We make small electric motors and fit them to packaging and assembly machines. We need a rotary servo motor with two attached cables, to run from our existing 230 V servo drive.

1. Volume: 12,000 a year. Coils must be machine-wound, as we have no staff for hand winding.
2. Output: 0.95 kW at speeds up to 4,500 rpm, 3.6 N m continuous at stall and 9 N m peak, both ways. No brake.
3. Supply: three-phase PWM from 230 V, 10 A crest continuous and 30 A peak.
4. Rotor inertia: at most 1.8 kg cm².
5. Shaft load: 47 kg radial, 21 mm in front of the mounting face, together with 12 kg axial either way, at 4,500 rpm for 20,000 hours.
6. Machine face: 86 mm square, with an 80 H7 bore and four M6 threads on a 100 mm circle. Screws go in from the motor's side.
7. Shaft: 16 h6, ending 35 mm in front of the mounting face, with a 5 × 5 × 20 key. Some users add a 19.8 × 30 × 5 seal, which must fit without opening the motor.
8. Room: 160 mm behind the mounting face, within the 86 mm square. On one side the cable exits may reach 62 mm from the axis.
9. Mass: at most 4.5 kg with cables.
10. Feedback: 2,000 lines a turn, index and three commutation signals as RS-422 pairs, from 5 V at 250 mA at most. The feedback unit must be replaceable without disturbing the shaft bearings.
11. Cables: 1 m each. Power ends in a nine-way size 13 circular plastic receptacle, with phases on pins 1 to 3 and earth on 5. Feedback ends in a 28-way size 17 receptacle, with signals on 9 to 20, supply on 22 and 23, and shield on 24.
12. Environment: indoors, up to 40 °C, dusty, no spray. Motor body to IP50.

## Design

**What the drive and the shaft load fix**

At 4,500 rpm the shaft turns at 471 rad/s, so 0.95 kW is 2 N m. The hard points are therefore 3.6 N m held at stall, which heats the winding, and 9 N m at 30 A, which saturates the iron. The shaft load sizes the bearings.

I start with the rotor, because the inertia and length limits squeeze it from both sides. For given magnetic and electric loadings, torque goes with diameter squared times length, and inertia with the fourth power of diameter times length. I choose a 43 mm stator bore and a 60 mm stack. The inertia then adds up to about 1.5 kg cm²: 0.6 for the core, 0.5 for the magnets and 0.4 for the rest. A 50 mm bore at the same torque gives 1.1 × (50/43)² + 0.4 = 1.89, over the limit. A 36 mm bore needs an 86 mm stack, which makes the motor 170 mm long against 160 allowed.

With twelve teeth, eight poles and 112 turns a phase, I get 0.375 N m per crest ampere for each tesla of air-gap field, less 3.4 % for the rotor's skew. I expect about 0.96 T from neodymium magnets 3.5 mm thick at 80 °C. That is 0.35 N m/A, or 3.5 N m at 10 A, just short. At 30 A the straight line gives 10.4 N m, which leaves a seventh for saturation. At full speed the winding generates 0.35 × 471 × √3 / 1.5 = 190 V crest between lines, under the 325 V of rectified mains.

**A stator that a machine can wind**

A one-piece core is the obvious choice: one stamping, stiff and round. But each coil has 28 turns of wire that is 1.0 mm over its enamel, and neighbouring coils leave only about 1 mm between them. No needle that carries this wire can pass. Fewer turns or thinner wire would free a lane, at the price of torque or heat.

So I split the core into twelve teeth. Each is a pack of 120 bonded laminations of 0.5 mm M400-50A, with a tongue and groove in the yoke. A flyer winds each tooth while it is open on both sides. PPS end insulators and folded film line it first. The teeth close into a ring, and a ring-shaped circuit board joins four coils in series for each phase and makes the star point. This replaces hand-joined wires. A phase comes to 0.43 ohm, so stall costs 1.5 × 10² × 0.43 = 65 W cold, and 92 W at an estimated 132 °C.

The rotor has two packs of stamped laminations, each with eight flats for magnets. Twelve teeth against eight poles cog 24 times a turn, every 15°. The flats stand 3.75° off the key, so a pack turned over shifts its magnets by 7.5°, half a period, and one stamping serves both packs. A magnet of 8.7 g pulls outward with about 37 N at full speed. Glue holds that, and a glass-tape wrap to 42 mm keeps any chip out of the 0.5 mm gap.

**Two bearings, one of them fixed**

The 461 N side load acts 29 mm ahead of the front bearing's centre, and the bearings are 97.5 mm apart. The front one carries 461 × 126.5 / 97.5 = 598 N and the rear one 137 N. A wave washer preloads the rear bearing with 60 N, which adds to an outward pull of 118 N. For a 6204 in front this makes an equivalent load of about 690 N, and (12,800/690)³ million turns is about 23,600 hours. A 6004 would reach less than half of that.

The front bearing is fixed both ways: its outer ring between a shoulder and a screwed keeper plate, its inner ring between a collar and a circlip. The rear 6202 slides in its seat, so the aluminium body can grow more than the shaft.

The shaft is C45. Bending peaks in the front bearing, at 461 N × 29 mm over 785 mm³, or 17 MPa. The circlip groove's notch may raise this to 60 MPa, against about 200 that C45 endures. The key carries 9 N m / 8 mm = 1,125 N on about 25 mm² of hub side, or 45 MPa.

**Body within the 86 mm square**

I consider a die-cast housing. Over its 98.5 mm length, one degree of draft leaves 1.7 mm a side to bore away, into the porous part of the casting. An extruded 6063-T6 section has no draft, and its corner recesses come free. They clear the M6 heads on the 100 mm circle. The body screws then have to leave the corners, so the eight M5 screws sit in notches on the two wide sides. The flange, rear bracket and encoder cover have ribs, hubs and pads at many levels, so they are A380 die castings, turned where they locate.

The core measures 78.09 mm and the housing bore 78 H6. At 150 °C the housing opens by about 0.23 mm and slips over the core. In service, with the housing at 95 °C and the core at 105 °C, 0.013 mm of grip remains in the widest bore, less the core's own tolerance, which must still be set. Retaining compound takes the torque easily: 9 N m is 231 N on 14,200 mm². The shrink stretches the wall to about 80 MPa on average. Bending at the recesses may raise that to 155 MPa, near the alloy's minimum yield of about 170, so I want the stresses calculated before release, and strain gauges on the first housings.

Three O-rings of 1.5 mm cord close the body joints, each squeezed by 22 %. The boss has an open 30 × 5 seat, and the shaft a 19.8 mm land, for the optional seal.

**Feedback that comes off by itself**

A code disc fixed straight to the shaft is shorter and needs no bearings of its own. But it runs 0.4 mm from its sensor, and that gap would have to be set again at the machine. I make the encoder a closed unit, with two 6800 bearings, hub, glass disc, lamp and board in a PPS body. One axial screw clamps its hub to the shaft. A slit spring plate holds the body against turning and gives along and across the shaft.

To replace it, one removes the cover, pulls the plug, and undoes the hub screw and two plate screws. The new hub is turned by its flats to the commutation angle, while direct current holds the rotor. Slots in the plate trim the last 3°.

Both leads leave on one side through PBT caps. Each lead lies in an arch of its cap, with a crimped ferrule against pull and twist. The power cores are soldered to forked posts on the connection board from the open rear end, before the rotor goes in. The earth core has its own screw in the rear bracket and runs in a loop, so the bracket lifts off with it. The feedback cores run half round the encoder, so the cover lifts off too.

Assembly runs from the front: flange, rotor and keeper, then the wound housing over the rotor on a guide, then bracket, encoder, cover and connectors.

**Check against the brief**

- Machine winding at 12,000 a year: met; every coil is flyer-wound.
- 0.95 kW, 3.6 and 9 N m within 10 and 30 A: 0.95 kW met by calculation; 3.6 N m falls 3 % short, and 9 N m isn't shown. A field calculation with saturation is due before release, and 2 mm more stack would close the 3 %; torque to be tested.
- Continuous stall at 40 °C: missed by estimate, to be tested. Copper averages about 132 °C and the core 105 °C, but at standstill one phase can make twice its share of heat and reach 105 + 2 × 27 = 159 °C, over class F. The slot film is PET, good for about 130 °C; it and the varnish must become class H. Heat at full speed has yet to be worked out.
- Inertia: met, about 1.5 of 1.8 kg cm².
- Shaft load: fatigue life met by calculation, about 23,600 hours against 20,000. The grease in the sealed bearings must last as long at about 95 °C; a hot-running grade must be named, and its life worked out and tested.
- Machine face, shaft, key and seal seat: met. The key's corners reach 0.3 mm beyond the seal's land, so the seal goes on with the key out or over a thin fitting sleeve.
- Room: met, 144.2 of 160 mm behind the face and 56 of 62 mm to the top of the power cap.
- Mass: met at about 3.9 of 4.5 kg with leads, to be weighed.
- Feedback service: met by design. Signals: not shown, as the board's sensor and line drivers aren't in the model yet. Supply is about 200 of 250 mA, to be measured. The sensor's pins and the 14.5 mm track radius must be checked against its data sheet before boards are ordered.
- Cables and pins: met, at 1 m each.
- IP50: to be tested. Without the optional seal, only the front bearing's own seal stops dust at the shaft.

The winding has no temperature sensor, so it relies on the drive's overload model. That keeps the power lead at four cores, but stays open: the buyer must confirm that the model covers stall, or a thermistor goes in.

design.py (build123d, millimetres) builds the pieces and their assembly, and ends with product, the parts list, where each made piece names the folder of its shop programs. Its other words: bodies: what moves as one, the first standing still; joins: how the copies of a body hold; joints: a tree, each at 0 in the pose drawn; loose: taken away before the rest moves; cables: drawn only; order: each copy with the way it comes from, and how far; show: about six seconds of the product at work; yearly: how many are made in a year; spec: the ratings, loads, sizes and flows of such a product; drives: what moves each axis; tools: tool points with their payload. Part 1 of 2:

FILE: design.py
"""Low-inertia AC servo motor, 86 mm flange, 230 V, 0.95 kW, with a 2,000-line encoder and two flying leads."""
import functools
import math

from build123d import *


# Stations are measured along the shaft from the mounting face; the leads leave on the -x side of each round piece.
SQUARE = 86
HALF = SQUARE / 2
TIP_Z, BOSS_Z, PILOT_Z, EAR_Z = -35, -7, -3, 8
HOUSING_Z, BRACKET_Z, COVER_Z, END_Z = 10.5, 109, 121, 144.2
STOCK = 0.6  # left on the castings for turning
DRAFT, CORE_DRAFT = 1.2, 3
LEAD_IN = 0.4

# Mounting face: pilot 80 h7, four M6 on a 100 circle, shaft 16 h6, key DIN 6885 A 5 x 5 x 20
PILOT_D, BOLT_CIRCLE, BOLT_HOLE, BOSS_D, FLANGE_CORNER_D = 79.985, 100, 6.6, 34, 112
SHAFT_D, KEY_W, KEY_L, KEY_DEPTH, KEY_Z = 15.995, 5, 20, 3, -22.5
SEAL_D, SEAL_W, SEAL_LAND_D, SEAL_LIP_D = 30, 5, 19.8, 27  # seat for the optional 19.8 x 30 x 5 seal
KEY_ANGLE = 205

# Body screws, M5, in notches on the two wide sides
CORNERS = [(-1, 1), (-1, -1), (1, 1), (1, -1)]
BODY_SCREWS = [(sx * 38, sy * 24) for sx, sy in CORNERS]
NOTCH_W, FRONT_NOTCH_Z, REAR_NOTCH_Z, BODY_THREAD = 9.2, 6.2, 114.5, 12

# Housing section
SHOULDER_Y, WALL_X, RIB_X, RIB_DROP, RECESS_R = 28.3, 28, 23, 2.5, 6.5
GROOVE_X, GROOVE_W, GROOVE_DEPTH, TROUGH = 18.2, 2.6, 1.6, 0.8
STATOR_D, REAR_BORE_D, EXTRUDED_BORE_D = 78, 77, 75.5
SPIGOT_L, SPIGOT_PLAY, SKIRT_D = 4.4, 0.03, 72.3  # spigots are turned g6 and their bores H7 or closer, so 0.01 of play is the least
CORD, GLAND_DEPTH, GLAND_W, GLAND_AT = 1.5, 1.15, 2, 0.8  # O-rings in grooves of the spigots, stretched by 2 to 2.5 % and squeezed by 22 %
MOUTH_W, MOUTH_L = 0.55, 1  # lead-in of each bore that takes an O-ring
WINDOW_Z, WINDOW_L, WINDOW_W, WINDOW_R, COLLAR_WALL = 101.6, 8.4, 13, 3, 0.9

# Bearings: bore, outside, width, inner ring's outside
FRONT_BEARING, REAR_BEARING, ENCODER_BEARING = (20, 47, 14, 28.6), (15, 35, 11, 21.4), (10, 19, 5, 12.9)
FRONT_BEARING_Z, REAR_BEARING_Z = 1, 100
KEEPER_Z = FRONT_BEARING_Z + FRONT_BEARING[2]
HUB_FACE_Z = KEEPER_Z - 0.2  # the outer ring stands proud by more than its width tolerance (ISO 492), so that the keeper always clamps it
FRONT_SEAT_D, REAR_SEAT_D, JOURNAL_FIT = 47.005, 35.015, 0.01  # J6, H7 and k5
FRONT_HUB_D, RELIEF_D, RELIEF_Z, FLANGE_WEB_Z = 54, 40, -0.8, 3
POCKET_RADII, RIB_T, RIB_Z, RIBS = (28.5, 36), 2.5, 10, 6
KEEPER_D, KEEPER_BORE, KEEPER_T, KEEPER_R, KEEPER_SCREWS, KEEPER_THREAD = 66, 40, 1.5, 28, 3, 7.5
CLIP_T, CLIP_GROOVE_D, CLIP_GROOVE_W = 1.2, 19, 1.3  # DIN 471 20 x 1.2
WAVE_OD, WAVE_ID, WAVE_T, WAVE_H = 34.6, 29, 0.4, 1.7  # 3.8 high when free

# Rear bracket
BRACKET_CORNER_D, REAR_HUB_D, REAR_HUB_Z, REAR_HOLE_D = 100, 41, 99.5, 18
WEB_Z, WEB_BACK_Z = REAR_BEARING_Z + REAR_BEARING[2] + WAVE_H, 115.5
PAD_Z, PAD_R, PLATE_ANGLE, POST_Z, EARTH_ANGLE = 118, 28.5, 45, 110.5, 0  # pads for the spring plate, post for the earth lug
COVER_BORE_D, ENCODER_ROOM_D = 74, 68.6
FLANGE_CORE = [(15, 40.5, 0.8), (26.8, 31.2, 1), (26.8, 39.3, 1)]  # pockets that keep the corners' walls even
BRACKET_CORES = [[(26, 31.8, 1), (31, 27.2, 1), (36, 30.5, 1), (26, 39.5, 1)], [(9, 40.4, 0.6), (18.6, 35.8, 0.8), (18.6, 40.4, 0.8)], [(40.8, 8, 0.6), (40.8, 17.3, 0.8), (36.4, 17.3, 0.8)]]

# Encoder cover
COVER_D, COVER_R, COVER_WALL, LUG_T, LUG_R, COVER_THREAD = 79.4, 11, 2.5, 5.3, 3.5, 6
LUG_X, LUG_Y = 21.5, 36.5
COVER_SCREWS = [(sx * LUG_X, sy * LUG_Y) for sx, sy in CORNERS]
COVER_PAD_W, COVER_PAD_R, OUTLET_Z = 38, 2, 136.5

# Stator: 12 separately wound teeth, 8 poles, star, class F; 112 turns a phase give 3.6 N m at 10 A crest with the magnets at 80 C
TEETH, LAM_T, LAMS, STACK_Z = 12, 0.5, 120, 29
STACK, SECTOR = LAM_T * LAMS, 360 / TEETH
LAM_D = STATOR_D + 0.09  # at the top of H6, with the housing at 95 C and the core at 105 C, 0.013 of this is left
BORE_D, TOOTH_W, SHOE_X, YOKE_X, YOKE_Y, SLOT_MOUTH, SLOT_R = 43, 7, 22.6, 34.8, 7.2, 2.4, 0.5
TONGUE_AT, TONGUE_R, TONGUE_PLAY = 37.3, 0.7, 0.03
PEG_X, PEG_HOLE = 36.4, 2
FILM_T, FILM_PLAY, OVERHANG, FLAP_ENDS = 0.25, 0.03, 2.5, (31.7, 28.2)  # the film stands out at both ends of the stack, and its flaps lap by 3.5
COPPER_D, WIRE_D = 0.95, 1  # magnet wire of class 200, drawn at its size over the enamel; 0.43 ohm a phase, 92 W and 132 C at stall
LAYERS, WIRE_PITCH, LAYER_PITCH, WIRE_X, WIRE_Y, WIRE_BEND = (11, 10, 7), 1.07, 0.96, 34.05, 4.3, 2.2  # turns in each layer; the first turn's place
END_RISE, END_PITCH, TAIL_X, TAIL_BEND = 4.4, 1.1, 35.1, 1.5
RIDES = (1.1, 0.55)  # the first two turns of a layer ride over the wire that climbs into it
STEP_SHARE, SHARE_FALL = 0.6, 0.035  # how much of its step a layer's first turn takes in the first corner, and how much less each next one
SADDLE_WALL, INNER_WALL_X, OUTER_WALL_X, WALL_H, LEDGE_H = 1.1, 21.6, 36, 7.5, 9.6
SADDLE_H = END_RISE - WIRE_D / 2 - FILM_PLAY
RING_OD, RING_ID, BOARD_T, RING_Z = 74, 46, 1.6, STACK_Z + STACK + LEDGE_H  # 2.5 clear of the end turns
FIRST_COIL, LEAD_POST_R = {"U": 5, "V": 6, "W": 7}, 28
TAIL_HOLE, LEAD_HOLE, LEAD_POST_D, LEAD_POST_H, CORE_H = 1.3, 1.5, 2.4, 3.6, 2.1

# Rotor
POLES, SKEW, CORE_APOTHEM, CORE_SEAT_D, CORE_BORE, BALANCE_BORE = 8, 7.5, 17.25, 22.05, 22.01, 22
MAGNET_D, MAGNET_W, MAGNET_L, WRAP_D, STOP_H = 41.5, 12.4, 29.5, 42, 0.8  # each row lies on a pack of 30 +-0.25
CORE_KEY_W, CORE_KEY_DEPTH, CORE_KEY_PLAY = 4, 1.2, 0.04
BALANCE_D, BALANCE_T = 38, 3
COLLAR_D, NECK_D, STUB_D, STUB_Z, SHAFT_END_Z, SHAFT_THREAD = 26, 19.5, 7.995, 112, 128, 7
COLLAR_Z, CORE_END_Z = STACK_Z - BALANCE_T, STACK_Z + STACK + BALANCE_T + 1

# Encoder; its stations are measured from the spring plate's rear face
PLATE_T, EAR_W, EAR_SLOT, FOOT_EYE_R = 0.3, 10, 6, 2.5
BEAM_W, BEAM_L, BEAM_GAP, EAR_BEAM_Y, FRAME_X = 0.8, 13, 1, 24.8, 26
ENCODER_Z = PAD_Z + PLATE_T
ENCODER_D, ENCODER_WALL, ENCODER_H, FLOOR_H, ENCODER_SEAT_D = 48, 2, 15.2, 1, 19.03
ENCODER_SEAT_H, FOOT_R, BOARD_SCREW_R, PILOT_HOLE = 1.2, 16, 20.5, 1.75
HUB_START_H, HUB_FLANGE_D, HUB_FLANGE_H, DISC_H, HUB_TOP_H, HUB_BORE = 0.2, 22, 11.7, 12.9, 19.4, 8.01
HUB_NECK_D, HUB_NECK_H, HUB_FLATS, HUB_FLATS_H = 10, 14.2, 8, 16.8  # the neck passes the board, and takes an 8 mm spanner
DISC_D, DISC_BORE, DISC_T, TRACK_R, BOARD_HOLE = 33, 12, 1, 14.5, 11  # the disc runs 0.4 under the sensor
LED_H, LED_FLANGE_D, LED_D, LED_L, LED_PITCH, LED_LEG, LED_PAD_R = 7, 5.4, 4.7, 5, 2.54, 1.5, 20  # TO-46 can with a lens
SOCKET_X, WAYS, WAY_PITCH = -12, 15, 1.25

# Exit caps; each stands on its side face, x along the shaft, with its origin between its two screws
CABLE_D, GASKET_T, GASKET_GAP, CAP_WALL, CAP_DRAFT, CAP_SEAT_H, CAP_RECESS_R = 7, 1.5, 1.2, 1.6, 3, 3, 2.7
CAP_THREAD, CAP_DRILL = 3.8, 4.5  # blind, so that no hole passes the gaskets by
POWER_CAP_Z, POWER_SCREW_Y, POWER_CAP_H, CABLE_H = 100.5, 11, 13, 6.1
POWER_FRONT, POWER_BACK, POWER_LIP, POWER_W, POWER_EAR_R = -13.4, 7.3, 12, 24, 2.8
FEEDBACK_CAP_Z, FEEDBACK_CAP_Y, FEEDBACK_SCREW_Y, FEEDBACK_CAP_H, FEEDBACK_SEAT_H = 138, 1.5, 11.3, 12, 7
FEEDBACK_OUTLINE = [(6.2, 11, 3), (-5, 11, 2.5), (-10.5, 5, 2.5), (-10.5, -4.5, 2.5), (-3.5, -10.6, 2.5), (6.2, -10.6, 3)]
FEEDBACK_FOOT = [(6.2, 11, 3), (1, 16.5, 3), (-4.5, 12.2, 3), (-10.5, 5, 2.5), (-10.5, -4.5, 2.5), (-1.5, -15, 3), (6.2, -13, 3)]
FEEDBACK_ROOM = [(4.1, 8.9, 1), (-8.6, -2.9, 1), (-2.8, -8.6, 1.5), (4.1, -8.6, 1)]
NOSE, NOSE_ANGLE, NOSE_R, CAP_POST_R = (-9.3, 8.9), 130, 5.8, 2.3

# Each lead lies in an arch of its cap, which is open toward the gasket; depths run inward from the cap's face
NECK_W, BEAD_W, BEAD_AT, BEAD_END, BUSH_SQUEEZE, BUSH_BORE = 8.4, 9.7, 1.6, 2.8, 0.2, 6.8
FERRULE_FLATS, FERRULE_BORE, FERRULE_AT, FERRULE_END, FERRULE_PLAY = 8.4, 6.3, 4.5, 7.5, 0.1  # crimped to a hexagon on the jacket
CORES_W, ANCHOR_L = 6, 9

# Shipping sleeve
SLEEVE_Z, SLEEVE_L, SLEEVE_WALL = -35.5, 16, 0.9
SLEEVE_GRIP = 0.25  # it is stretched over the shaft by this much a side

# Circular plastic connectors, shell sizes 13 and 17; lengths run back from the mouth
POWER_PLUG = dict(nose=18.6, thread=20.2, bore=16.2, flange=26.5, flats=24, flange_at=10.5, barrel=22, ribs=24.6, ribs_from=28.5, ribs_to=39.5, tail=19.6, tail_at=57, ring=20, end=67.5, screws=8.8, fitting=19.05, grip=7.6, clamp=0)
FEEDBACK_PLUG = dict(nose=25, thread=27, bore=22.2, flange=32.5, flats=30, flange_at=9.5, barrel=26, ribs=28.4, ribs_from=14, ribs_to=24, tail=19.6, tail_at=36, ring=21.5, end=46.5, screws=8.8, fitting=23.8, grip=6.4, clamp=-125)
FLANGE_T, INSERT_AT, INSERT_TO, PIN_TIP, RING_T, BAR_W, BAR_T = 2.6, 12, 19, 2.5, 2.4, 6.4, 3.5
POWER_PINS = [(0, 5.2), (-3.8, 3.2), (3.8, 3.2), (0, 0)]  # 1 to 3: U, V, W; 5: earth
FEEDBACK_PINS = [(x, 2.7 * (k - (n - 1) / 2)) for x, n in ((-1.4, 6), (1.4, 6), (4.2, 3)) for k in range(n)]  # 9 to 20, 22 to 24
POWER_PLUG_AT, POWER_PLUG_POSE = (137, -105.5, 13.3), (-18.5, -2)  # mouth; heading and dip
FEEDBACK_PLUG_AT, FEEDBACK_PLUG_POSE = (89, -146, 15.8), (-30, -3.5)
SHRINK_L = 50

POWER_WAY = [
    (59.5, -53, 45.5), (34.5, -58, 54.5), (3, -57, 56.5), (-19, -53.5, 34), (-26, -59.5, 16.5), (-26.5, -74.5, 5), (-26.5, -98, 4), (-35.5, -124.5, 4.5), (-51.5, -147.5, 4), (-76, -159, 4),
    (-102.5, -155, 4.5), (-124, -141.5, 4.5), (-137.5, -121.5, 7), (-137, -96, 11), (-126, -70.5, 11.5), (-105, -54.5, 11.5), (-78.5, -55, 11.5), (-58, -72, 12.5), (-44.5, -94.5, 15),
    (-39, -120, 18), (-46, -144.5, 21.5), (-63.5, -164.5, 21), (-87.5, -174, 18.5), (-113.5, -170.5, 18), (-134, -154, 19.5), (-143, -129.5, 21), (-138, -103, 19.5), (-126.5, -79, 19),
    (-111.5, -57.5, 19.5), (-89, -44.5, 20.5), (-63, -46.5, 22.5), (-37.5, -58, 26.5), (-10.5, -67, 24.5), (14, -69, 12.5),
]
FEEDBACK_WAY = [
    (100.5, -54.5, 68.5), (75, -51.5, 64.5), (51.5, -48, 60), (29, -47.5, 54.5), (10.5, -48.5, 43.5), (-5.5, -47, 24), (-14, -56, 12.5), (-16.5, -83, 3.5), (-16, -119.5, 8), (-32, -142.5, 10.5),
    (-53.5, -154.5, 12), (-78, -155, 10), (-101.5, -146.5, 4.5), (-123, -130.5, 4), (-133.5, -106.5, 3.5), (-133, -81, 4), (-123, -58.5, 4), (-104, -41.5, 4), (-79.5, -35.5, 4), (-57, -46.5, 4),
    (-42.5, -67, 5), (-36, -91.5, 7), (-39.5, -115.5, 10), (-54.5, -136, 13), (-77.5, -149, 16), (-102.5, -155, 13), (-127, -151.5, 8.5), (-147, -136, 9.5), (-152, -112.5, 16),
    (-139.5, -92, 24), (-117.5, -79, 28), (-92.5, -72.5, 30.5), (-66.5, -74, 30.5), (-42, -80, 29.5), (-18, -89, 26.5), (4.5, -98, 22), (25, -109.5, 16.5),
]


def polar(r, angle):
    return r * math.cos(math.radians(angle)), r * math.sin(math.radians(angle))


def lean(height, angle=DRAFT):
    return height * math.tan(math.radians(angle))


def outline(points, plane=Plane.XY):
    """A closed sketch through (x, y) or (x, y, corner radius)."""
    area = sum(a[0] * b[1] - b[0] * a[1] for a, b in zip(points, points[1:] + points[:1]))
    with BuildSketch(plane) as sketch:
        Polygon(*[p[:2] for p in (points if area > 0 else points[::-1])], align=None)
        for radius in sorted({p[2] for p in points if len(p) > 2}):
            corners = [p[:2] for p in points if p[2:] == (radius,)]
            fillet([v for v in sketch.vertices() if any(math.dist((v.X, v.Y), c) < 1e-4 for c in corners)], radius)
    return sketch.sketch


def section(*points):
    """Half of a round piece, as (radius, z) or (radius, z, corner radius)."""
    return outline(list(points), Plane.XZ)


def level(z):
    return Plane.XY.offset(z)


def inset(points, by):
    """The outline moved inward; it runs counter-clockwise and has a radius at each corner."""
    moved = []
    for a, b, c in zip(points[-1:] + points, points, points[1:] + points[:1]):
        u, v = Vector(a[1] - b[1], b[0] - a[0]).normalized(), Vector(b[1] - c[1], c[0] - b[0]).normalized()
        step = (u + v) * (by / (1 + u.dot(v)))
        moved.append((b[0] + step.X, b[1] + step.Y, b[2] - by))
    return moved


def drafted(points, low, high):
    """The two sections of a moulded wall, to be lofted."""
    return [outline(points, level(low)), outline(inset(points, lean(high - low, CAP_DRAFT)), level(high))]


def mirrored(quarter):
    """A whole outline from its first quarter, which runs from the x axis to the y axis."""
    half = quarter + [(-p[0], *p[1:]) for p in quarter[::-1] if p[0]]
    return half + [(p[0], -p[1], *p[2:]) for p in half[::-1] if p[1]]


def turned(points, angle):
    """Points, with their corner radii, turned about the origin."""
    return [(*polar(math.hypot(x, y), angle + math.degrees(math.atan2(y, x))), *r) for x, y, *r in points]


def gland(bore, face, way):
    """The O-ring's groove in a spigot that stands on that face."""
    floor, near, far = bore / 2 - GLAND_DEPTH, face + way * GLAND_AT, face + way * (GLAND_AT + GLAND_W)
    return section((floor, near), (bore / 2, near), (bore / 2, far), (floor, far))


def notches(z):
    """The four U-shaped notches for the body screws' heads."""
    with BuildSketch(level(z)) as sketch:
        with Locations([(x + math.copysign(5, x), y) for x, y in BODY_SCREWS]):
            SlotCenterToCenter(10, NOTCH_W)
    return sketch.sketch


def window(plane, less=0):
    with BuildSketch(plane) as sketch:
        RectangleRounded(WINDOW_L - 2 * less, WINDOW_W - 2 * less, WINDOW_R - less)
    return sketch.sketch


def side(z, y=0):
    """The cable side of the body at station z: x along the shaft, z outward."""
    return Plane(origin=(-HALF, y, z), x_dir=(0, 0, 1), z_dir=(-1, 0, 0))


# ---------------------------------------------------------------- body

@functools.cache
def flange_casting():
    front, back, hub_top = -STOCK, HOUSING_Z + STOCK, HUB_FACE_Z + STOCK
    pilot_face, boss_face = PILOT_Z - STOCK, BOSS_Z - STOCK
    hub, skirt, seat = FRONT_HUB_D / 2, SKIRT_D / 2, FRONT_SEAT_D / 2 - STOCK
    with BuildPart() as casting:
        with BuildSketch(level(front)):
            Rectangle(SQUARE, SQUARE)
        extrude(amount=back - front, taper=DRAFT)
        with Locations((0, 0, front)):
            Cone(FLANGE_CORNER_D / 2, FLANGE_CORNER_D / 2 - lean(back - front), back - front, align=(Align.CENTER, Align.CENTER, Align.MIN), mode=Mode.INTERSECT)
        for sx, sy in CORNERS:  # the ears are thinner than the land for the housing
            corner = [(RIB_X - 4, HALF + 2), (WALL_X + 0.8, HALF - RIB_DROP + 0.4), (WALL_X + 0.8, SHOULDER_Y + 0.8, RECESS_R - 0.8), (HALF + 2, SHOULDER_Y + 0.8), (HALF + 2, HALF + 2)]
            extrude(outline([(sx * p[0], sy * p[1], *p[2:]) for p in corner], level(back)), amount=EAR_Z - back, taper=CORE_DRAFT, mode=Mode.SUBTRACT)
            extrude(outline([(sx * x, sy * y, r) for x, y, r in FLANGE_CORE], level(FLANGE_WEB_Z)), amount=back - FLANGE_WEB_Z, taper=-CORE_DRAFT, mode=Mode.SUBTRACT)
        with Locations((0, 0, front)), PolarLocations(BOLT_CIRCLE / 2, 4, 45):
            Cone(BOLT_HOLE / 2 - 0.9, BOLT_HOLE / 2 - 0.4, EAR_Z - front, align=(Align.CENTER, Align.CENTER, Align.MIN), mode=Mode.SUBTRACT)
        revolve(section((0, boss_face), (BOSS_D / 2 + 0.4, boss_face), (BOSS_D / 2 + STOCK, pilot_face), (PILOT_D / 2 + 0.3, pilot_face), (PILOT_D / 2 + 0.45, front), (PILOT_D / 2 - 2, front), (PILOT_D / 2 - 2, back), (STATOR_D / 2 + STOCK, back), (STATOR_D / 2 + 0.4, hub_top), (0, hub_top)), Axis.Z)
        extrude(notches(FRONT_NOTCH_Z), amount=pilot_face - FRONT_NOTCH_Z, taper=-DRAFT, mode=Mode.SUBTRACT)
        deep = lean(hub_top - FLANGE_WEB_Z, CORE_DRAFT)  # room behind the web
        revolve(section((hub, hub_top), (hub + deep, FLANGE_WEB_Z, 1.5), (skirt + 0.1 - deep, FLANGE_WEB_Z, 1.5), (skirt + 0.1, hub_top)), Axis.Z, mode=Mode.SUBTRACT)
        with BuildSketch(level(FLANGE_WEB_Z)):
            with PolarLocations((hub + skirt) / 2, RIBS):
                Rectangle(skirt - hub + 2, RIB_T + 0.7)
        extrude(amount=RIB_Z - FLANGE_WEB_Z, taper=CORE_DRAFT)
        with Locations((0, 0, FLANGE_WEB_Z)), PolarLocations(KEEPER_R, KEEPER_SCREWS):
            Cone(3.8, 3.2, hub_top - FLANGE_WEB_Z, align=(Align.CENTER, Align.CENTER, Align.MIN))
        with BuildSketch(level(0)) as pockets:  # in the pilot's face
            Circle(POCKET_RADII[1])
            Circle(POCKET_RADII[0], mode=Mode.SUBTRACT)
            with PolarLocations(sum(POCKET_RADII) / 2, RIBS):
                Rectangle(12, 5, mode=Mode.SUBTRACT)
            fillet(pockets.vertices(), 2)
        extrude(amount=pilot_face, taper=-CORE_DRAFT, mode=Mode.SUBTRACT)
        revolve(section((0, boss_face), (SEAL_D / 2 - 0.4, boss_face), (SEAL_D / 2 - 0.7, BOSS_Z + SEAL_W - STOCK), (SEAL_LIP_D / 2 - 0.5, BOSS_Z + SEAL_W - STOCK), (SEAL_LIP_D / 2 - 0.5, RELIEF_Z), (RELIEF_D / 2 - 0.2, RELIEF_Z, 0.8), (RELIEF_D / 2, FRONT_BEARING_Z + STOCK), (seat - 0.35, FRONT_BEARING_Z + STOCK, 0.8), (seat + 0.3, hub_top), (0, hub_top)), Axis.Z, mode=Mode.SUBTRACT)
    return casting.part


def make_front_flange():
    c, out, seat, spigot = LEAD_IN, FLANGE_CORNER_D, FRONT_SEAT_D / 2, (STATOR_D - SPIGOT_PLAY) / 2
    with BuildPart() as flange:
        add(flange_casting())
        revolve(section((out, 0), (PILOT_D / 2, 0), (PILOT_D / 2, PILOT_Z + c), (PILOT_D / 2 - c, PILOT_Z), (BOSS_D / 2, PILOT_Z), (BOSS_D / 2, BOSS_Z + c), (BOSS_D / 2 - c, BOSS_Z), (0, BOSS_Z), (0, BOSS_Z - 2), (out, BOSS_Z - 2)), Axis.Z, mode=Mode.SUBTRACT)  # mounting face, pilot and boss
        revolve(section((out, HOUSING_Z), (spigot, HOUSING_Z), (spigot, HUB_FACE_Z - c), (spigot - c, HUB_FACE_Z), (0, HUB_FACE_Z), (0, HUB_FACE_Z + 2), (out, HUB_FACE_Z + 2)), Axis.Z, mode=Mode.SUBTRACT)  # spigot and keeper face
        revolve(gland(STATOR_D, HOUSING_Z, 1), Axis.Z, mode=Mode.SUBTRACT)
        revolve(section((0, BOSS_Z), (SEAL_D / 2 + c, BOSS_Z), (SEAL_D / 2, BOSS_Z + c), (SEAL_D / 2, BOSS_Z + SEAL_W), (SEAL_LIP_D / 2, BOSS_Z + SEAL_W), (SEAL_LIP_D / 2, FRONT_BEARING_Z), (seat, FRONT_BEARING_Z), (seat, HUB_FACE_Z - c), (seat + c, HUB_FACE_Z), (0, HUB_FACE_Z)), Axis.Z, mode=Mode.SUBTRACT)  # seal and bearing seats
        with PolarLocations(BOLT_CIRCLE / 2, 4, 45):
            Hole(BOLT_HOLE / 2)
        with Locations(BODY_SCREWS):
            Hole(5.5 / 2)
        with Locations((0, 0, HUB_FACE_Z)), PolarLocations(KEEPER_R, KEEPER_SCREWS):
            Hole(3 / 2, KEEPER_THREAD)  # M3
            Hole(2.5 / 2, KEEPER_THREAD + 2)
    return flange.part


HOUSING_OUTLINE = mirrored([(HALF, SHOULDER_Y, 2), (WALL_X, SHOULDER_Y, RECESS_R), (WALL_X, HALF - RIB_DROP, 1), (RIB_X, HALF, 1), (GROOVE_X + GROOVE_W / 2, HALF, 0.5), (GROOVE_X + GROOVE_W / 2, HALF - GROOVE_DEPTH, 0.8), (GROOVE_X - GROOVE_W / 2, HALF - GROOVE_DEPTH, 0.8), (GROOVE_X - GROOVE_W / 2, HALF, 0.5), (0, HALF - TROUGH)])
HOUSING_L = BRACKET_Z - HOUSING_Z


def housing_bore():
    """Stator seat with a relief before its shoulder, and at each end a lead-in for an O-ring."""
    front, rear, step = STATOR_D / 2, REAR_BORE_D / 2, STACK_Z + STACK - HOUSING_Z
    return [(front + MOUTH_W, 0), (front, MOUTH_L), (front, step - 2), (front + 0.4, step - 1), (front + 0.4, step), (rear, step), (rear, HOUSING_L - MOUTH_L), (rear + MOUTH_W, HOUSING_L)]


def make_housing():
    with BuildPart() as housing:
        extrude(outline(HOUSING_OUTLINE), amount=HOUSING_L)
        revolve(section((0, 0), *housing_bore(), (0, HOUSING_L)), Axis.Z, mode=Mode.SUBTRACT)
        for end in (level(HOUSING_L), Plane(origin=(0, 0, 0), x_dir=(1, 0, 0), z_dir=(0, 0, -1))):
            with Locations(end), Locations(BODY_SCREWS):
                Hole(5 / 2, BODY_THREAD)  # M5
                Hole(4.2 / 2, BODY_THREAD + 3)
        extrude(window(side(WINDOW_Z - HOUSING_Z)), amount=-8, mode=Mode.SUBTRACT)
        with Locations(side(POWER_CAP_Z - HOUSING_Z)), Locations((0, POWER_SCREW_Y), (0, -POWER_SCREW_Y)):
            Hole(2.5 / 2, CAP_THREAD)  # M2.5
            Hole(2.05 / 2, CAP_DRILL)
    return housing.part


PADS = [polar(PAD_R, PLATE_ANGLE + a) for a in (90, 270)]
EARTH_POST = polar(PAD_R, EARTH_ANGLE)


@functools.cache
def bracket_casting():
    """Its origin lies in the face that bears on the housing."""
    front, back = -STOCK, COVER_Z - BRACKET_Z + STOCK
    hub_face, web, web_back, pad, post = (z - BRACKET_Z for z in (REAR_HUB_Z - STOCK, WEB_Z, WEB_BACK_Z, PAD_Z + STOCK, POST_Z))
    hub, skirt, seat, room = REAR_HUB_D / 2, SKIRT_D / 2 - 0.5, REAR_SEAT_D / 2 - STOCK, ENCODER_ROOM_D / 2
    with BuildPart() as casting:
        with BuildSketch(level(front)):
            Rectangle(SQUARE, SQUARE)
        extrude(amount=back - front, taper=DRAFT)
        with Locations((0, 0, front)):
            Cone(BRACKET_CORNER_D / 2, BRACKET_CORNER_D / 2 - lean(back - front), back - front, align=(Align.CENTER, Align.CENTER, Align.MIN), mode=Mode.INTERSECT)
        extrude(notches(REAR_NOTCH_Z - BRACKET_Z), amount=back - REAR_NOTCH_Z + BRACKET_Z, taper=-DRAFT, mode=Mode.SUBTRACT)
        for sx, sy in CORNERS:
            for pocket in BRACKET_CORES:
                extrude(outline([(sx * x, sy * y, r) for x, y, r in pocket], level(back - 3)), amount=front - back + 3, taper=-2, mode=Mode.SUBTRACT)
        revolve(section((0, hub_face), (hub + 1, hub_face), (hub + 1, front - SPIGOT_L), (REAR_BORE_D / 2 + 0.4, front - SPIGOT_L), (REAR_BORE_D / 2 + STOCK, front), (COVER_BORE_D / 2 + STOCK, back), (COVER_BORE_D / 2 + 0.4, back + SPIGOT_L), (0, back + SPIGOT_L)), Axis.Z)  # hub and both spigots
        revolve(section((0, hub_face), (seat + 0.3, hub_face), (seat - 0.3, web - STOCK, 0.8), (REAR_HOLE_D / 2, web - STOCK), (REAR_HOLE_D / 2 + 0.2, web_back), (room - 0.5, web_back, 1.5), (room, back + SPIGOT_L), (0, back + SPIGOT_L)), Axis.Z, mode=Mode.SUBTRACT)  # bearing seat and the encoder's room
        revolve(section((hub, hub_face), (hub + 0.7, web, 1.5), (skirt - 0.4, web, 1.5), (skirt, front - SPIGOT_L), (skirt, hub_face)), Axis.Z, mode=Mode.SUBTRACT)  # room for the power cores
        with Locations([(x, y, web_back) for x, y in PADS]):
            Cone(3.7, 3.5, pad - web_back, align=(Align.CENTER, Align.CENTER, Align.MIN))
        with Locations((*EARTH_POST, web)):
            Cone(4.3, 4.5, web - post, align=(Align.CENTER, Align.CENTER, Align.MAX))
        with Locations((*EARTH_POST, web_back)):
            Cone(3.7, 3.6, 1.5, align=(Align.CENTER, Align.CENTER, Align.MIN))
    return casting.part


def make_rear_bracket():
    c, out, back = LEAD_IN, BRACKET_CORNER_D, COVER_Z - BRACKET_Z
    hub_face, web, pad = (z - BRACKET_Z for z in (REAR_HUB_Z, WEB_Z, PAD_Z))
    seat, spigot, rim = REAR_SEAT_D / 2, (REAR_BORE_D - SPIGOT_PLAY) / 2, (COVER_BORE_D - SPIGOT_PLAY) / 2
    with BuildPart() as bracket:
        add(bracket_casting())
        revolve(section((out, 0), (spigot, 0), (spigot, c - SPIGOT_L), (spigot - c, -SPIGOT_L), (PAD_R, -SPIGOT_L), (PAD_R, hub_face), (seat + c, hub_face), (seat, hub_face + c), (seat, web), (0, web), (0, hub_face - 2), (out, hub_face - 2)), Axis.Z, mode=Mode.SUBTRACT)  # spigot and bearing seat
        revolve(section((out, back), (rim, back), (rim, back + SPIGOT_L - c), (rim - c, back + SPIGOT_L), (PAD_R + 5, back + SPIGOT_L), (PAD_R + 5, pad), (0, pad), (0, back + 5), (out, back + 5)), Axis.Z, mode=Mode.SUBTRACT)  # spigot for the cover, pads
        revolve(gland(REAR_BORE_D, 0, -1), Axis.Z, mode=Mode.SUBTRACT)
        revolve(gland(COVER_BORE_D, back, 1), Axis.Z, mode=Mode.SUBTRACT)
        with Locations(BODY_SCREWS):
            Hole(5.5 / 2)
        with Locations((0, 0, back)), Locations(COVER_SCREWS):
            Hole(2.5 / 2, COVER_THREAD)  # M2.5
            Hole(2.05 / 2, COVER_THREAD + 1.5)
        with Locations(PADS):
            Hole(3 / 2)  # M3
        with Locations(EARTH_POST):
            Hole(4 / 2)  # M4
    return bracket.part


COVER_L = END_Z - COVER_Z


@functools.cache
def cover_casting():
    """Its origin lies in the rim."""
    rim, outer, inner, roof = -STOCK, COVER_D / 2, COVER_BORE_D / 2 - 0.3, COVER_L - COVER_WALL
    with BuildPart() as casting:
        revolve(section((0, rim), (outer, rim), (outer - lean(COVER_L), COVER_L, COVER_R), (0, COVER_L)), Axis.Z)
        with BuildSketch(level(rim)):
            RectangleRounded(2 * (LUG_X + LUG_R), 2 * (LUG_Y + LUG_R), LUG_R)
        extrude(amount=LUG_T - rim, taper=DRAFT)
        with BuildPart() as pad:  # for the feedback cap
            with BuildSketch(level(rim)):
                with Locations((-HALF - 0.9, 0)):
                    Rectangle(HALF - 8, COVER_PAD_W, align=(Align.MIN, Align.CENTER))
            extrude(amount=COVER_L - rim - 0.1, taper=DRAFT)
            fillet(pad.edges() - pad.edges().group_by(Axis.Z)[0], COVER_PAD_R)
        revolve(section((0, rim), (inner, rim), (inner - lean(roof, 2), roof, COVER_R - COVER_WALL), (0, roof)), Axis.Z, mode=Mode.SUBTRACT)
        with BuildPart(mode=Mode.SUBTRACT):  # the pad is cored from inside
            revolve(section((0, rim), (inner + 0.1, rim), (inner + 0.1 - lean(roof, 2), roof - 0.1, 1.5), (0, roof - 0.1)), Axis.Z)
            with BuildSketch(level(rim)):
                with Locations((-30, 0)):
                    Rectangle(30, COVER_PAD_W - 2 * COVER_WALL + 0.5)
            extrude(amount=COVER_L, taper=2, mode=Mode.INTERSECT)
    return casting.part


def cover_register():
    bore = COVER_BORE_D / 2
    return [(bore + MOUTH_W, 0), (bore, MOUTH_L), (bore, SPIGOT_L + 0.5), (bore - 1, SPIGOT_L + 1.5)]


def make_encoder_cover():
    with BuildPart() as cover:
        add(cover_casting())
        revolve(section((0, -1), (SQUARE, -1), (SQUARE, 0), *cover_register(), (0, SPIGOT_L + 1.5)), Axis.Z, mode=Mode.SUBTRACT)  # rim and register
        split(bisect_by=Plane.YZ.offset(-HALF), keep=Keep.TOP)
        with Locations(COVER_SCREWS):
            Hole(2.9 / 2)
        extrude(window(side(OUTLET_Z - COVER_Z, FEEDBACK_CAP_Y)), amount=-9.5, mode=Mode.SUBTRACT)
        with Locations(side(FEEDBACK_CAP_Z - COVER_Z, FEEDBACK_CAP_Y)), Locations((0, FEEDBACK_SCREW_Y), (0, -FEEDBACK_SCREW_Y)):
            Hole(2.5 / 2, CAP_THREAD)  # M2.5
            Hole(2.05 / 2, CAP_DRILL)
    return cover.part


# ---------------------------------------------------------------- stator

def in_slot(along, off=0):
    """A point so far along the middle line of the slot beside the tooth on the x axis, and off it toward that tooth."""
    return turned([(along, -off)], SECTOR / 2)[0]


def on_shoe(off):
    """Where the back of the tooth's shoe is so far off the slot's middle line."""
    half = math.radians(SECTOR / 2)
    return SHOE_X, SHOE_X * math.tan(half) - off / math.cos(half)


SLOT_FLOOR = turned([(YOKE_X, YOKE_Y)], -SECTOR / 2)[0][0]  # along the slot's middle line


def make_stator_lamination():
    """One tooth with its part of the yoke; its tongue lies in the next one's groove."""
    flank = [in_slot(LAM_D / 2 + 2), in_slot(SLOT_FLOOR), (YOKE_X, YOKE_Y), (YOKE_X, TOOTH_W / 2, SLOT_R), (SHOE_X, TOOTH_W / 2, SLOT_R), on_shoe(SLOT_MOUTH / 2), in_slot(BORE_D / 2 - 2, SLOT_MOUTH / 2)]
    with BuildPart() as lamination:
        with BuildSketch():
            add(outline(flank + [(x, -y, *r) for x, y, *r in flank[::-1]]))
            Circle(LAM_D / 2, mode=Mode.INTERSECT)
            Circle(BORE_D / 2, mode=Mode.SUBTRACT)
            with Locations(polar(TONGUE_AT, SECTOR / 2)):
                Circle(TONGUE_R)
            with Locations(polar(TONGUE_AT, -SECTOR / 2)):
                Circle(TONGUE_R + TONGUE_PLAY, mode=Mode.SUBTRACT)
            with Locations((PEG_X, 0)):
                Circle(PEG_HOLE / 2, mode=Mode.SUBTRACT)
        extrude(amount=LAM_T)
    return lamination.part


def saddle(x, wall=0):
    """Section of the saddle that the first layer of wire lies on; the slot sheets lap its flanks."""
    half, top, draft = TOOTH_W / 2 - FILM_PLAY - wall, SADDLE_H - wall, 0.05
    r = WIRE_BEND - WIRE_D / 2 - wall
    return outline([(half, 0), (half - draft, top, r), (draft - half, top, r), (-half, 0)], Plane.YZ.offset(x))


def make_tooth_insulator():
    """It stands on the stack's end, its tooth along x."""
    x0, x1, x2, x3, wide = INNER_WALL_X, SHOE_X - FILM_PLAY, YOKE_X + FILM_PLAY, OUTER_WALL_X, 8.5
    with BuildPart() as insulator:
        extrude(saddle(x1 - 0.3), amount=x2 - x1 + 0.6)
        extrude(outline([(x0, -5.5), (x1, -5.5), (x1, 5.5), (x0, 5.5)]), amount=WALL_H, taper=0.6)
        extrude(outline([(x2, -wide), (x3, -wide), (x3, wide), (x2, wide)]), amount=WALL_H, taper=0.6)
        for y in (-wide, wide - 2.7):  # ledges for the connection board
            extrude(outline([(x2, y), (x3, y), (x3, y + 2.7), (x2, y + 2.7)]), amount=LEDGE_H, taper=0.6)
        extrude(outline([(x3 - 0.5, -wide + 0.5), (PEG_X + 0.2, -wide + 0.5), (PEG_X + 1.3, -3), (PEG_X + 1.3, 3), (PEG_X + 0.2, wide - 0.5), (x3 - 0.5, wide - 0.5)]), amount=1.2)
        with BuildSketch(level(OVERHANG)):  # notch for the coil's start
            with Locations((x2, WIRE_Y / 2)):
                Rectangle(2 * (x3 - x2), WIRE_Y + WIRE_D + 0.3, align=(Align.MIN, Align.CENTER))
        extrude(amount=WALL_H, taper=-0.6, mode=Mode.SUBTRACT)
        with Locations((PEG_X, 0)):
            Cone(PEG_HOLE / 2 - 0.15, PEG_HOLE / 2 - 0.03, 2.5, align=(Align.CENTER, Align.CENTER, Align.MAX))
        extrude(saddle(x1 + 0.1, SADDLE_WALL), amount=x2 - x1 - SADDLE_WALL, mode=Mode.SUBTRACT)
    return insulator.part


def sheet_corners():
    """The film's outside: outer flap, shoe, tooth, yoke, the slot's floor, inner flap."""
    outer, inner = FILM_PLAY, FILM_T + 2 * FILM_PLAY
    return [in_slot(FLAP_ENDS[0], outer), on_shoe(outer), (SHOE_X, TOOTH_W / 2), (YOKE_X, TOOTH_W / 2), (YOKE_X, YOKE_Y), in_slot(SLOT_FLOOR, inner), in_slot(FLAP_ENDS[1], inner)]


def make_slot_sheet():
    """It lines its half of the slot. Both flaps are folded over the wound coil, so that two sheets part the phases."""
    first, *bends, last = sheet_corners()
    inside = inset([(*p, 2 * FILM_T) for p in (first, *bends, last)], FILM_T)[1:-1]
    ends = in_slot(FLAP_ENDS[0], FILM_PLAY + FILM_T), in_slot(FLAP_ENDS[1], 2 * (FILM_PLAY + FILM_T))
    with BuildPart() as sheet:
        extrude(outline([first, *[(*p, 2 * FILM_T) for p in bends], last, ends[1], *inside[::-1], ends[0]], level(-OVERHANG)), amount=STACK + 2 * OVERHANG)
    return sheet.part


def coil_runs():
    """Start and end of the wire's straight runs: 28 turns in three layers, each in the grooves of the one below. It steps on in the front corners, and both tails stand at the rear."""
    turns = []
    for layer, count in enumerate(LAYERS):
        row = [WIRE_X - WIRE_PITCH * (k + layer % 2 / 2) for k in range(count)]
        turns += [(x, layer, k) for k, x in enumerate(row[::-1] if layer % 2 else row)]
    turns.append((turns[-1][0] - WIRE_PITCH, turns[-1][1], LAYERS[-1]))
    across, tail, top = WIRE_Y - WIRE_BEND, STACK + LEDGE_H + BOARD_T + 0.7, STACK + END_RISE

    def flank(x, layer, sign, front):
        r = WIRE_BEND + layer * LAYER_PITCH
        return [(x, sign * (across + r), z) for z in (top + layer * END_PITCH - r, front + r)][::sign]

    runs = [[(TAIL_X, 0, tail), (TAIL_X, 0, top + TAIL_BEND)], [((TAIL_X + WIRE_X) / 2, y, top) for y in (TAIL_BEND, across)]]  # in the notch of the insulator's wall
    for (x, layer, k), (next_x, next_layer, next_k) in zip(turns, turns[1:]):
        front = -END_RISE - next_layer * END_PITCH - (RIDES[k] if layer and k < len(RIDES) else 0)
        between = x + (next_x - x) * (STEP_SHARE - SHARE_FALL * next_k)
        runs += [flank(x, layer, 1, front), [(between, y, front) for y in (across, -across)], flank(next_x, next_layer, -1, front), [(next_x, y, top + next_layer * END_PITCH) for y in (-across, across)]]
    foot = runs[-2][0]
    return [*runs[:-2], [foot, (*foot[:2], tail)]]


COIL_SEAT = Plane(origin=(SHOE_X, 0, STACK / 2), x_dir=(0, 0, 1), z_dir=(1, 0, 0))  # the coil's own z is its winding axis


def coil_path():
    return [[COIL_SEAT.to_local_coords(Vector(p)) for p in run] for run in coil_runs()]


def make_coil():
    runs = coil_path()
    with BuildPart() as coil:
        with BuildLine() as wire:
            Line(*runs[0])
            for (start, end), (onward, far) in zip(runs, runs[1:]):
                u, v, step = (end - start).normalized(), (far - onward).normalized(), Vector(0, 0, onward.Z - end.Z)
                if step.length < 1e-6:
                    TangentArc(end, onward, tangent=u)
                else:  # a quarter of a helix
                    r = (onward - end).dot(u)
                    Spline(*[end + v * (r - polar(r, a)[0]) + u * polar(r, a)[1] + step * a / 90 for a in range(0, 91, 15)], tangents=(u, v))
                Line(onward, far)
        with BuildSketch(Plane(origin=runs[0][0], z_dir=runs[0][1] - runs[0][0])):
            Circle(WIRE_D / 2)
        sweep(path=wire.wire())
    return coil.part


TOOTH_ANGLES = [k * SECTOR for k in range(TEETH)]
LEAD_PADS = {phase: polar(LEAD_POST_R, TOOTH_ANGLES[k]) for phase, k in FIRST_COIL.items()}  # each over its own phase


def coil_tails():
    """Start and finish of each coil, seen along the shaft."""
    ends = [run[0][:2] for run in (coil_runs()[0], coil_runs()[-1])]
    return [turned(ends, angle) for angle in TOOTH_ANGLES]


def make_connection_board():
    with BuildPart() as board:
        with BuildSketch():
            Circle(RING_OD / 2)
            Circle(RING_ID / 2, mode=Mode.SUBTRACT)
            with Locations([p for pair in coil_tails() for p in pair]):
                Circle(TAIL_HOLE / 2, mode=Mode.SUBTRACT)
            with Locations(list(LEAD_PADS.values())):
                Circle(LEAD_HOLE / 2, mode=Mode.SUBTRACT)
        extrude(amount=BOARD_T)
    return board.part


def make_lead_post():
    """Forked solder terminal; it stands on the board's rear face, and its shank ends inside the board."""
    with BuildPart() as post:
        Cylinder(LEAD_POST_D / 2, LEAD_POST_H, align=(Align.CENTER, Align.CENTER, Align.MIN))
        Cylinder(LEAD_HOLE / 2 - 0.03, BOARD_T, align=(Align.CENTER, Align.CENTER, Align.MAX))
        with Locations((0, 0, CORE_H - 0.6)):
            Box(LEAD_POST_D, 1.3, LEAD_POST_H, align=(Align.CENTER, Align.CENTER, Align.MIN), mode=Mode.SUBTRACT)
    return post.part


# ---------------------------------------------------------------- rotor

def shaft_steps():
    """Diameter, start and end of each step, from the tip."""
    return [(SHAFT_D, TIP_Z, BOSS_Z), (SEAL_LAND_D, BOSS_Z, BOSS_Z + SEAL_W), (FRONT_BEARING[0] + JOURNAL_FIT, BOSS_Z + SEAL_W, KEEPER_Z), (COLLAR_D, KEEPER_Z, COLLAR_Z), (CORE_SEAT_D, COLLAR_Z, CORE_END_Z), (NECK_D, CORE_END_Z, REAR_BEARING_Z), (REAR_BEARING[0] + JOURNAL_FIT, REAR_BEARING_Z, STUB_Z), (STUB_D, STUB_Z, SHAFT_END_Z)]


def shaft_profile(stock=0):
    """Its outside as (radius, z), with a lead-in on each step; stock is left on the faces that are ground."""
    steps, points = shaft_steps(), []
    radii = [d / 2 + (0 if d in (COLLAR_D, NECK_D) else stock) for d, _, _ in steps]
    for r, before, after, (_, start, end) in zip(radii, [0] + radii, radii[1:] + [0], steps):
        rise, fall = min(LEAD_IN + stock, r - before), min(LEAD_IN + stock, r - after)
        points += [(r - rise, start), (r, start + rise)] if rise > 0 else [(r, start)]
        points += [(r, end - fall), (r - fall, end)] if fall > 0 else [(r, end)]
    return [p for p, q in zip(points, points[1:] + [(0, 0)]) if math.dist(p, q) > 1e-6]


CENTRE_D = 4  # centre holes for turning and grinding


def make_shaft():
    cone = CENTRE_D / 2 / math.tan(math.radians(30))
    with BuildPart() as shaft:
        revolve(section((0, TIP_Z + cone), (CENTRE_D / 2, TIP_Z), *shaft_profile(), (CENTRE_D / 2, SHAFT_END_Z), (0, SHAFT_END_Z - cone)), Axis.Z)
        revolve(section((CLIP_GROOVE_D / 2, FRONT_BEARING_Z), (CLIP_GROOVE_D / 2, FRONT_BEARING_Z - CLIP_GROOVE_W), (COLLAR_D, FRONT_BEARING_Z - CLIP_GROOVE_W), (COLLAR_D, FRONT_BEARING_Z)), Axis.Z, mode=Mode.SUBTRACT)
        with BuildSketch(Plane.YZ.offset(SHAFT_D / 2 - KEY_DEPTH)):
            with Locations((0, KEY_Z)):
                SlotOverall(KEY_L, KEY_W - 0.02, rotation=90)  # P9
        extrude(amount=KEY_W, mode=Mode.SUBTRACT)
        with BuildSketch(Plane.YZ.offset(CORE_SEAT_D / 2 - CORE_KEY_DEPTH)):  # keyway for the rotor packs, open to the rear
            with Locations((0, (STACK_Z + CORE_END_Z) / 2)):
                SlotCenterToCenter(CORE_END_Z - STACK_Z, CORE_KEY_W, rotation=90)
        extrude(amount=CORE_KEY_DEPTH, mode=Mode.SUBTRACT)
        with Locations((0, 0, SHAFT_END_Z)):
            Hole(3 / 2, SHAFT_THREAD)  # M3 for the encoder's hub
            Hole(2.5 / 2, SHAFT_THREAD + 2)
    return shaft.part


def rotor_outline():
    """Eight flats for the magnets, with a stop between each two. They stand half the skew off the key, so that a pack turned over gives the second row."""
    foot, top = MAGNET_W / 2 + 0.1, CORE_APOTHEM + STOP_H
    pole = [(x, y, 0.25) for x, y in ((top, -foot), (CORE_APOTHEM, -foot), (CORE_APOTHEM, foot), (top, foot))]
    return [p for k in range(POLES) for p in turned(pole, SKEW / 2 + k * 360 / POLES)]


def rotor_bore():
    """Round, with a key on the x axis."""
    with BuildSketch() as bore:
        Circle(CORE_BORE / 2)
        with Locations((CORE_SEAT_D / 2 - CORE_KEY_DEPTH + 0.15, 0)):
            RectangleRounded(CORE_KEY_W, CORE_KEY_W - CORE_KEY_PLAY, 0.25, align=(Align.MIN, Align.CENTER), mode=Mode.SUBTRACT)
    return bore.sketch


def make_rotor_lamination():
    with BuildPart() as lamination:
        extrude(outline(rotor_outline()), amount=LAM_T)
        extrude(rotor_bore(), amount=LAM_T, mode=Mode.SUBTRACT)
    return lamination.part


def make_magnet():
    with BuildPart() as magnet:
        with BuildSketch() as loaf:
            Circle(MAGNET_D / 2)
            with Locations((CORE_APOTHEM, 0)):
                Rectangle(MAGNET_D, MAGNET_W, align=(Align.MIN, Align.CENTER), mode=Mode.INTERSECT)
            chamfer(loaf.vertices(), 0.3)
        extrude(amount=MAGNET_L / 2, both=True)
    return magnet.part


def make_tube(outside, bore, length):
    with BuildPart() as tube:
        with BuildSketch():
            Circle(outside / 2)
            Circle(bore / 2, mode=Mode.SUBTRACT)
        extrude(amount=length)
    return tube.part


def make_balance_plate():
    with BuildPart() as plate:
        with BuildSketch():
            Circle(BALANCE_D / 2)
        extrude(amount=BALANCE_T)
        Hole(BALANCE_BORE / 2)
    return plate.part


def make_bearing_keeper():
    with BuildPart() as keeper:
        with BuildSketch():
            Circle(KEEPER_D / 2)
            Circle(KEEPER_BORE / 2, mode=Mode.SUBTRACT)
            with PolarLocations(KEEPER_R, KEEPER_SCREWS):
                Circle(3.4 / 2, mode=Mode.SUBTRACT)
        extrude(amount=KEEPER_T)
    return keeper.part


def sleeve_outline(grow, z):
    """Round the shaft, and drawn out to the key's corners."""
    r, x, y = SHAFT_D / 2 + grow, SHAFT_D / 2 - KEY_DEPTH + KEY_W - 0.5, KEY_W / 2 - 0.5
    small = 0.7 + grow
    angle = math.degrees(math.atan2(y, x) + math.acos((r - small) / math.hypot(x, y)))
    (ax, ay), (bx, by) = polar(r, angle), polar(small, angle)
    with BuildSketch(level(z)) as sketch:
        with BuildLine():
            ThreePointArc((ax, ay), (-r, 0), (ax, -ay))
            for s in (1, -1):
                Line((ax, s * ay), (x + bx, s * (y + by)))
                RadiusArc((x + bx, s * (y + by)), (x + small, s * y), s * small)
            Line((x + small, y), (x + small, -y))
        make_face()
    return sketch.sketch

def make_shaft_sleeve():
    taper = lean(SLEEVE_L, 0.6)
    with BuildPart() as sleeve:
        loft([sleeve_outline(SLEEVE_WALL, 0), sleeve_outline(SLEEVE_WALL + taper, SLEEVE_L)], ruled=True)
        loft([sleeve_outline(-SLEEVE_GRIP, 0), sleeve_outline(taper - SLEEVE_GRIP, SLEEVE_L)], ruled=True, mode=Mode.SUBTRACT)
    return sleeve.part


# ---------------------------------------------------------------- encoder

FEET = [polar(FOOT_R, PLATE_ANGLE + a) for a in (0, 180)]
BOARD_SCREWS = [polar(BOARD_SCREW_R, 90), polar(BOARD_SCREW_R, 270)]
ENCODER_HUB_TOP = ENCODER_SEAT_H + 2 * ENCODER_BEARING[2] - 0.2


def spring_plate_outline():
    beam, end = EAR_BEAM_Y + BEAM_W / 2, EAR_W / 2 + BEAM_L
    return mirrored([(FRAME_X, 19.5, 2), (end + 2.5, beam, 2), (EAR_W / 2, beam, 0.6), (EAR_W / 2, PAD_R + 4, 3.5)])


def spring_plate_windows():
    """They free four beams along y, which carry the feet, and four along x, which carry the ears."""
    top, eye, inner, outer = FOOT_EYE_R + BEAM_L, FOOT_EYE_R, FOOT_R - BEAM_W / 2, FOOT_R + BEAM_W / 2
    middle = mirrored([(FOOT_R - eye, eye, 1.5), (inner, eye, 0.4), (inner, top, 0.6)])
    upper = [(FOOT_R + eye, eye, 1.5), (outer, eye, 0.4), (outer, top, 0.6), (FOOT_R + eye + BEAM_GAP, top, 0.6)]
    beside = upper + [(x, -y, r) for x, y, r in upper[::-1]]
    slit = [(x, y + EAR_BEAM_Y - (BEAM_W + BEAM_GAP) / 2, r) for x, y, r in mirrored([(EAR_W / 2 + BEAM_L, BEAM_GAP / 2, 0.45)])]
    return [middle, *(turned(shape, angle) for shape in (beside, slit) for angle in (0, 180))]


def make_spring_plate():
    """A stiff frame between two sets of beams: it holds the encoder against turning, and follows the shaft along and across it."""
    with BuildPart() as plate:
        with BuildSketch():
            add(outline(spring_plate_outline()))
            for points in spring_plate_windows():
                add(outline(points), mode=Mode.SUBTRACT)
            with PolarLocations(FOOT_R, 2):
                Circle(2.4 / 2, mode=Mode.SUBTRACT)
            with PolarLocations(PAD_R, 2, 90, rotate=False):
                SlotOverall(EAR_SLOT, 3.4, mode=Mode.SUBTRACT)  # the last 3 degrees of the commutation angle
        extrude(amount=PLATE_T)
    return plate.part


@functools.cache
def encoder_body_moulding():
    out, w, seat, floor = ENCODER_D / 2, ENCODER_WALL, ENCODER_SEAT_D / 2, FLOOR_H + ENCODER_WALL
    with BuildPart() as body:
        revolve(section((seat - 1.3, -0.4), (seat + w, -0.4), (seat + w + 0.1, FLOOR_H), (out, FLOOR_H), (out - 0.2, ENCODER_H), (out - w + 0.2, ENCODER_H), (out - w, floor, 0.8), (seat + w + 0.1, floor, 0.8), (seat + w - 0.1, ENCODER_HUB_TOP), (seat - 0.2, ENCODER_HUB_TOP), (seat - 0.35, ENCODER_SEAT_H + 0.3), (seat - 1.3, ENCODER_SEAT_H + 0.3)), Axis.Z)
        with Locations([(x, y, 0) for x, y in FEET]):
            Cylinder(2.3, FLOOR_H, align=(Align.CENTER, Align.CENTER, Align.MIN))
        with Locations([(x, y, FLOOR_H) for x, y in FEET]):
            Cone(2.3, 2.15, 7.3, align=(Align.CENTER, Align.CENTER, Align.MIN))
        with Locations([(x, y, FLOOR_H) for x, y in BOARD_SCREWS]):
            Cone(2.5, 2.3, ENCODER_H - FLOOR_H, align=(Align.CENTER, Align.CENTER, Align.MIN))
            Cone(1.2, 1.05, 6.5, align=(Align.CENTER, Align.CENTER, Align.MIN), mode=Mode.SUBTRACT)
        with BuildPart():  # seat for the lamp, open outward for its wires
            with Locations((-TRACK_R, 0, floor)):
                Cone(LED_FLANGE_D / 2 + 1.3, LED_FLANGE_D / 2 + 1.2, LED_H + 2 - floor, align=(Align.CENTER, Align.CENTER, Align.MIN))
            with Locations((-TRACK_R, 0, LED_H)):
                Cone(LED_FLANGE_D / 2 + 0.02, LED_FLANGE_D / 2 + 0.05, 2, align=(Align.CENTER, Align.CENTER, Align.MIN), mode=Mode.SUBTRACT)
            with BuildSketch(level(floor)):
                with Locations((-TRACK_R - 2, 0)):
                    SlotCenterToCenter(4, LED_PITCH + 1.2)
            extrude(amount=LED_H, taper=-1, mode=Mode.SUBTRACT)
        with Locations(FEET):
            Cylinder(PILOT_HOLE / 2, 7, align=(Align.CENTER, Align.CENTER, Align.MIN), mode=Mode.SUBTRACT)
        with Locations([(x, y, ENCODER_H) for x, y in BOARD_SCREWS]):
            Hole(PILOT_HOLE / 2, 6)
    return body.part


def make_encoder_body():
    seat = ENCODER_SEAT_D / 2
    with BuildPart() as body:
        add(encoder_body_moulding())
        revolve(section((0, ENCODER_SEAT_H), (seat, ENCODER_SEAT_H), (seat, ENCODER_HUB_TOP - LEAD_IN), (seat + LEAD_IN, ENCODER_HUB_TOP), (0, ENCODER_HUB_TOP)), Axis.Z, mode=Mode.SUBTRACT)
    return body.part


def hub_profile():
    journal, shoulder, c = (ENCODER_BEARING[0] + JOURNAL_FIT) / 2, ENCODER_SEAT_H + 2 * ENCODER_BEARING[2], 0.3
    spigot, neck = (DISC_BORE - 0.04) / 2, HUB_NECK_D / 2
    return [(journal - c, HUB_START_H), (journal, HUB_START_H + c), (journal, shoulder), (6.3, shoulder), (6.3, HUB_FLANGE_H), (HUB_FLANGE_D / 2, HUB_FLANGE_H), (HUB_FLANGE_D / 2, DISC_H), (spigot, DISC_H), (spigot, HUB_NECK_H - c), (spigot - c, HUB_NECK_H), (neck, HUB_NECK_H), (neck, HUB_TOP_H - c), (neck - c, HUB_TOP_H)]


def make_encoder_hub():
    bore, floor = HUB_BORE / 2, SHAFT_END_Z - ENCODER_Z
    with BuildPart() as hub:
        revolve(section((bore + 0.3, HUB_START_H), *hub_profile(), (3.4 / 2, HUB_TOP_H), (3.4 / 2, floor), (bore, floor), (bore, HUB_START_H + 0.3)), Axis.Z)
        with Locations((0, 0, HUB_FLATS_H)), PolarLocations(HUB_FLATS / 2, 2):  # by these flats it is turned to the commutation angle, and held while its screw is tightened
            Box(HUB_NECK_D, HUB_NECK_D, HUB_NECK_D, align=(Align.MIN, Align.CENTER, Align.MIN), mode=Mode.SUBTRACT)
    return hub.part


def make_encoder_lamp():
    """Its flange stands on z = 0; its legs are clipped."""
    r = LED_D / 2
    with BuildPart() as lamp:
        revolve(section((0, 0), (LED_FLANGE_D / 2, 0), (LED_FLANGE_D / 2, 0.3), (r, 0.3), (r, LED_L - 1.2), (r - 0.4, LED_L - 1.2), (r - 1, LED_L, 1.2), (0, LED_L)), Axis.Z)
        with GridLocations(0, LED_PITCH, 1, 2):
            Cylinder(0.45 / 2, LED_LEG, align=(Align.CENTER, Align.CENTER, Align.MAX))
    return lamp.part


LED_PADS = [(LED_PAD_R, s * LED_PITCH / 2) for s in (1, -1)]
LED_PAD_HOLE = 0.7


def make_encoder_board():
    with BuildPart() as board:
        with BuildSketch():
            Circle(ENCODER_D / 2)
            Circle(BOARD_HOLE / 2, mode=Mode.SUBTRACT)
            with Locations(BOARD_SCREWS):
                Circle(2.4 / 2, mode=Mode.SUBTRACT)
            with Locations(LED_PADS):
                Circle(LED_PAD_HOLE / 2, mode=Mode.SUBTRACT)
        extrude(amount=BOARD_T)
    return board.part


WAY_Y = [WAY_PITCH * ((WAYS - 1) / 2 - k) for k in range(WAYS)]  # ways 1 to 15, as the header numbers them
SOCKET_W, SOCKET_L, SOCKET_H, PLUG_OUT, CONTACT_H = (WAYS - 1) * WAY_PITCH + 3, 4.2, 3.4, 1.2, 1.35


def make_encoder_socket():
    """1.25 mm side-entry header; its mouth lies at the origin and faces -x."""
    with BuildPart() as socket:
        Box(SOCKET_L, SOCKET_W, SOCKET_H, align=(Align.MIN, Align.CENTER, Align.MIN))
        with Locations((0, 0, 0.6)):
            Box(3, SOCKET_W - 1.2, 2.3, align=(Align.MIN, Align.CENTER, Align.MIN), mode=Mode.SUBTRACT)
        with Locations((0, 6, 2.9), (0, -6, 2.9)):
            Box(3, 1, 0.5, align=(Align.MIN, Align.CENTER, Align.MIN), mode=Mode.SUBTRACT)  # keyways
        with Locations([(SOCKET_L, y, 0) for y in WAY_Y]):
            Box(1, 0.35, 0.3, align=(Align.MIN, Align.CENTER, Align.MIN))
    return socket.part


def make_encoder_plug():
    with BuildPart() as plug:
        with Locations((-PLUG_OUT, 0, 0.6)):
            Box(3 + PLUG_OUT, SOCKET_W - 1.15, 2.3, align=(Align.MIN, Align.CENTER, Align.MIN))  # friction lock
        with Locations((-PLUG_OUT, 6, 2.9), (-PLUG_OUT, -6, 2.9)):
            Box(3 + PLUG_OUT, 0.9, 0.4, align=(Align.MIN, Align.CENTER, Align.MIN))  # keys
        with BuildSketch(Plane.YZ.offset(-PLUG_OUT)):
            with Locations([(y, CONTACT_H) for y in WAY_Y]):
                Rectangle(0.8, 1)
        extrude(amount=PLUG_OUT + 2.5, mode=Mode.SUBTRACT)  # for the crimped cores
    return plug.part


# ---------------------------------------------------------------- cable exits

def screw_recesses(y, grow, z):
    with BuildSketch(level(z)) as sketch:
        with Locations((0, y + 4), (0, -y - 4)):
            SlotCenterToCenter(8, 2 * (CAP_RECESS_R + grow), rotation=90)
    return sketch.sketch
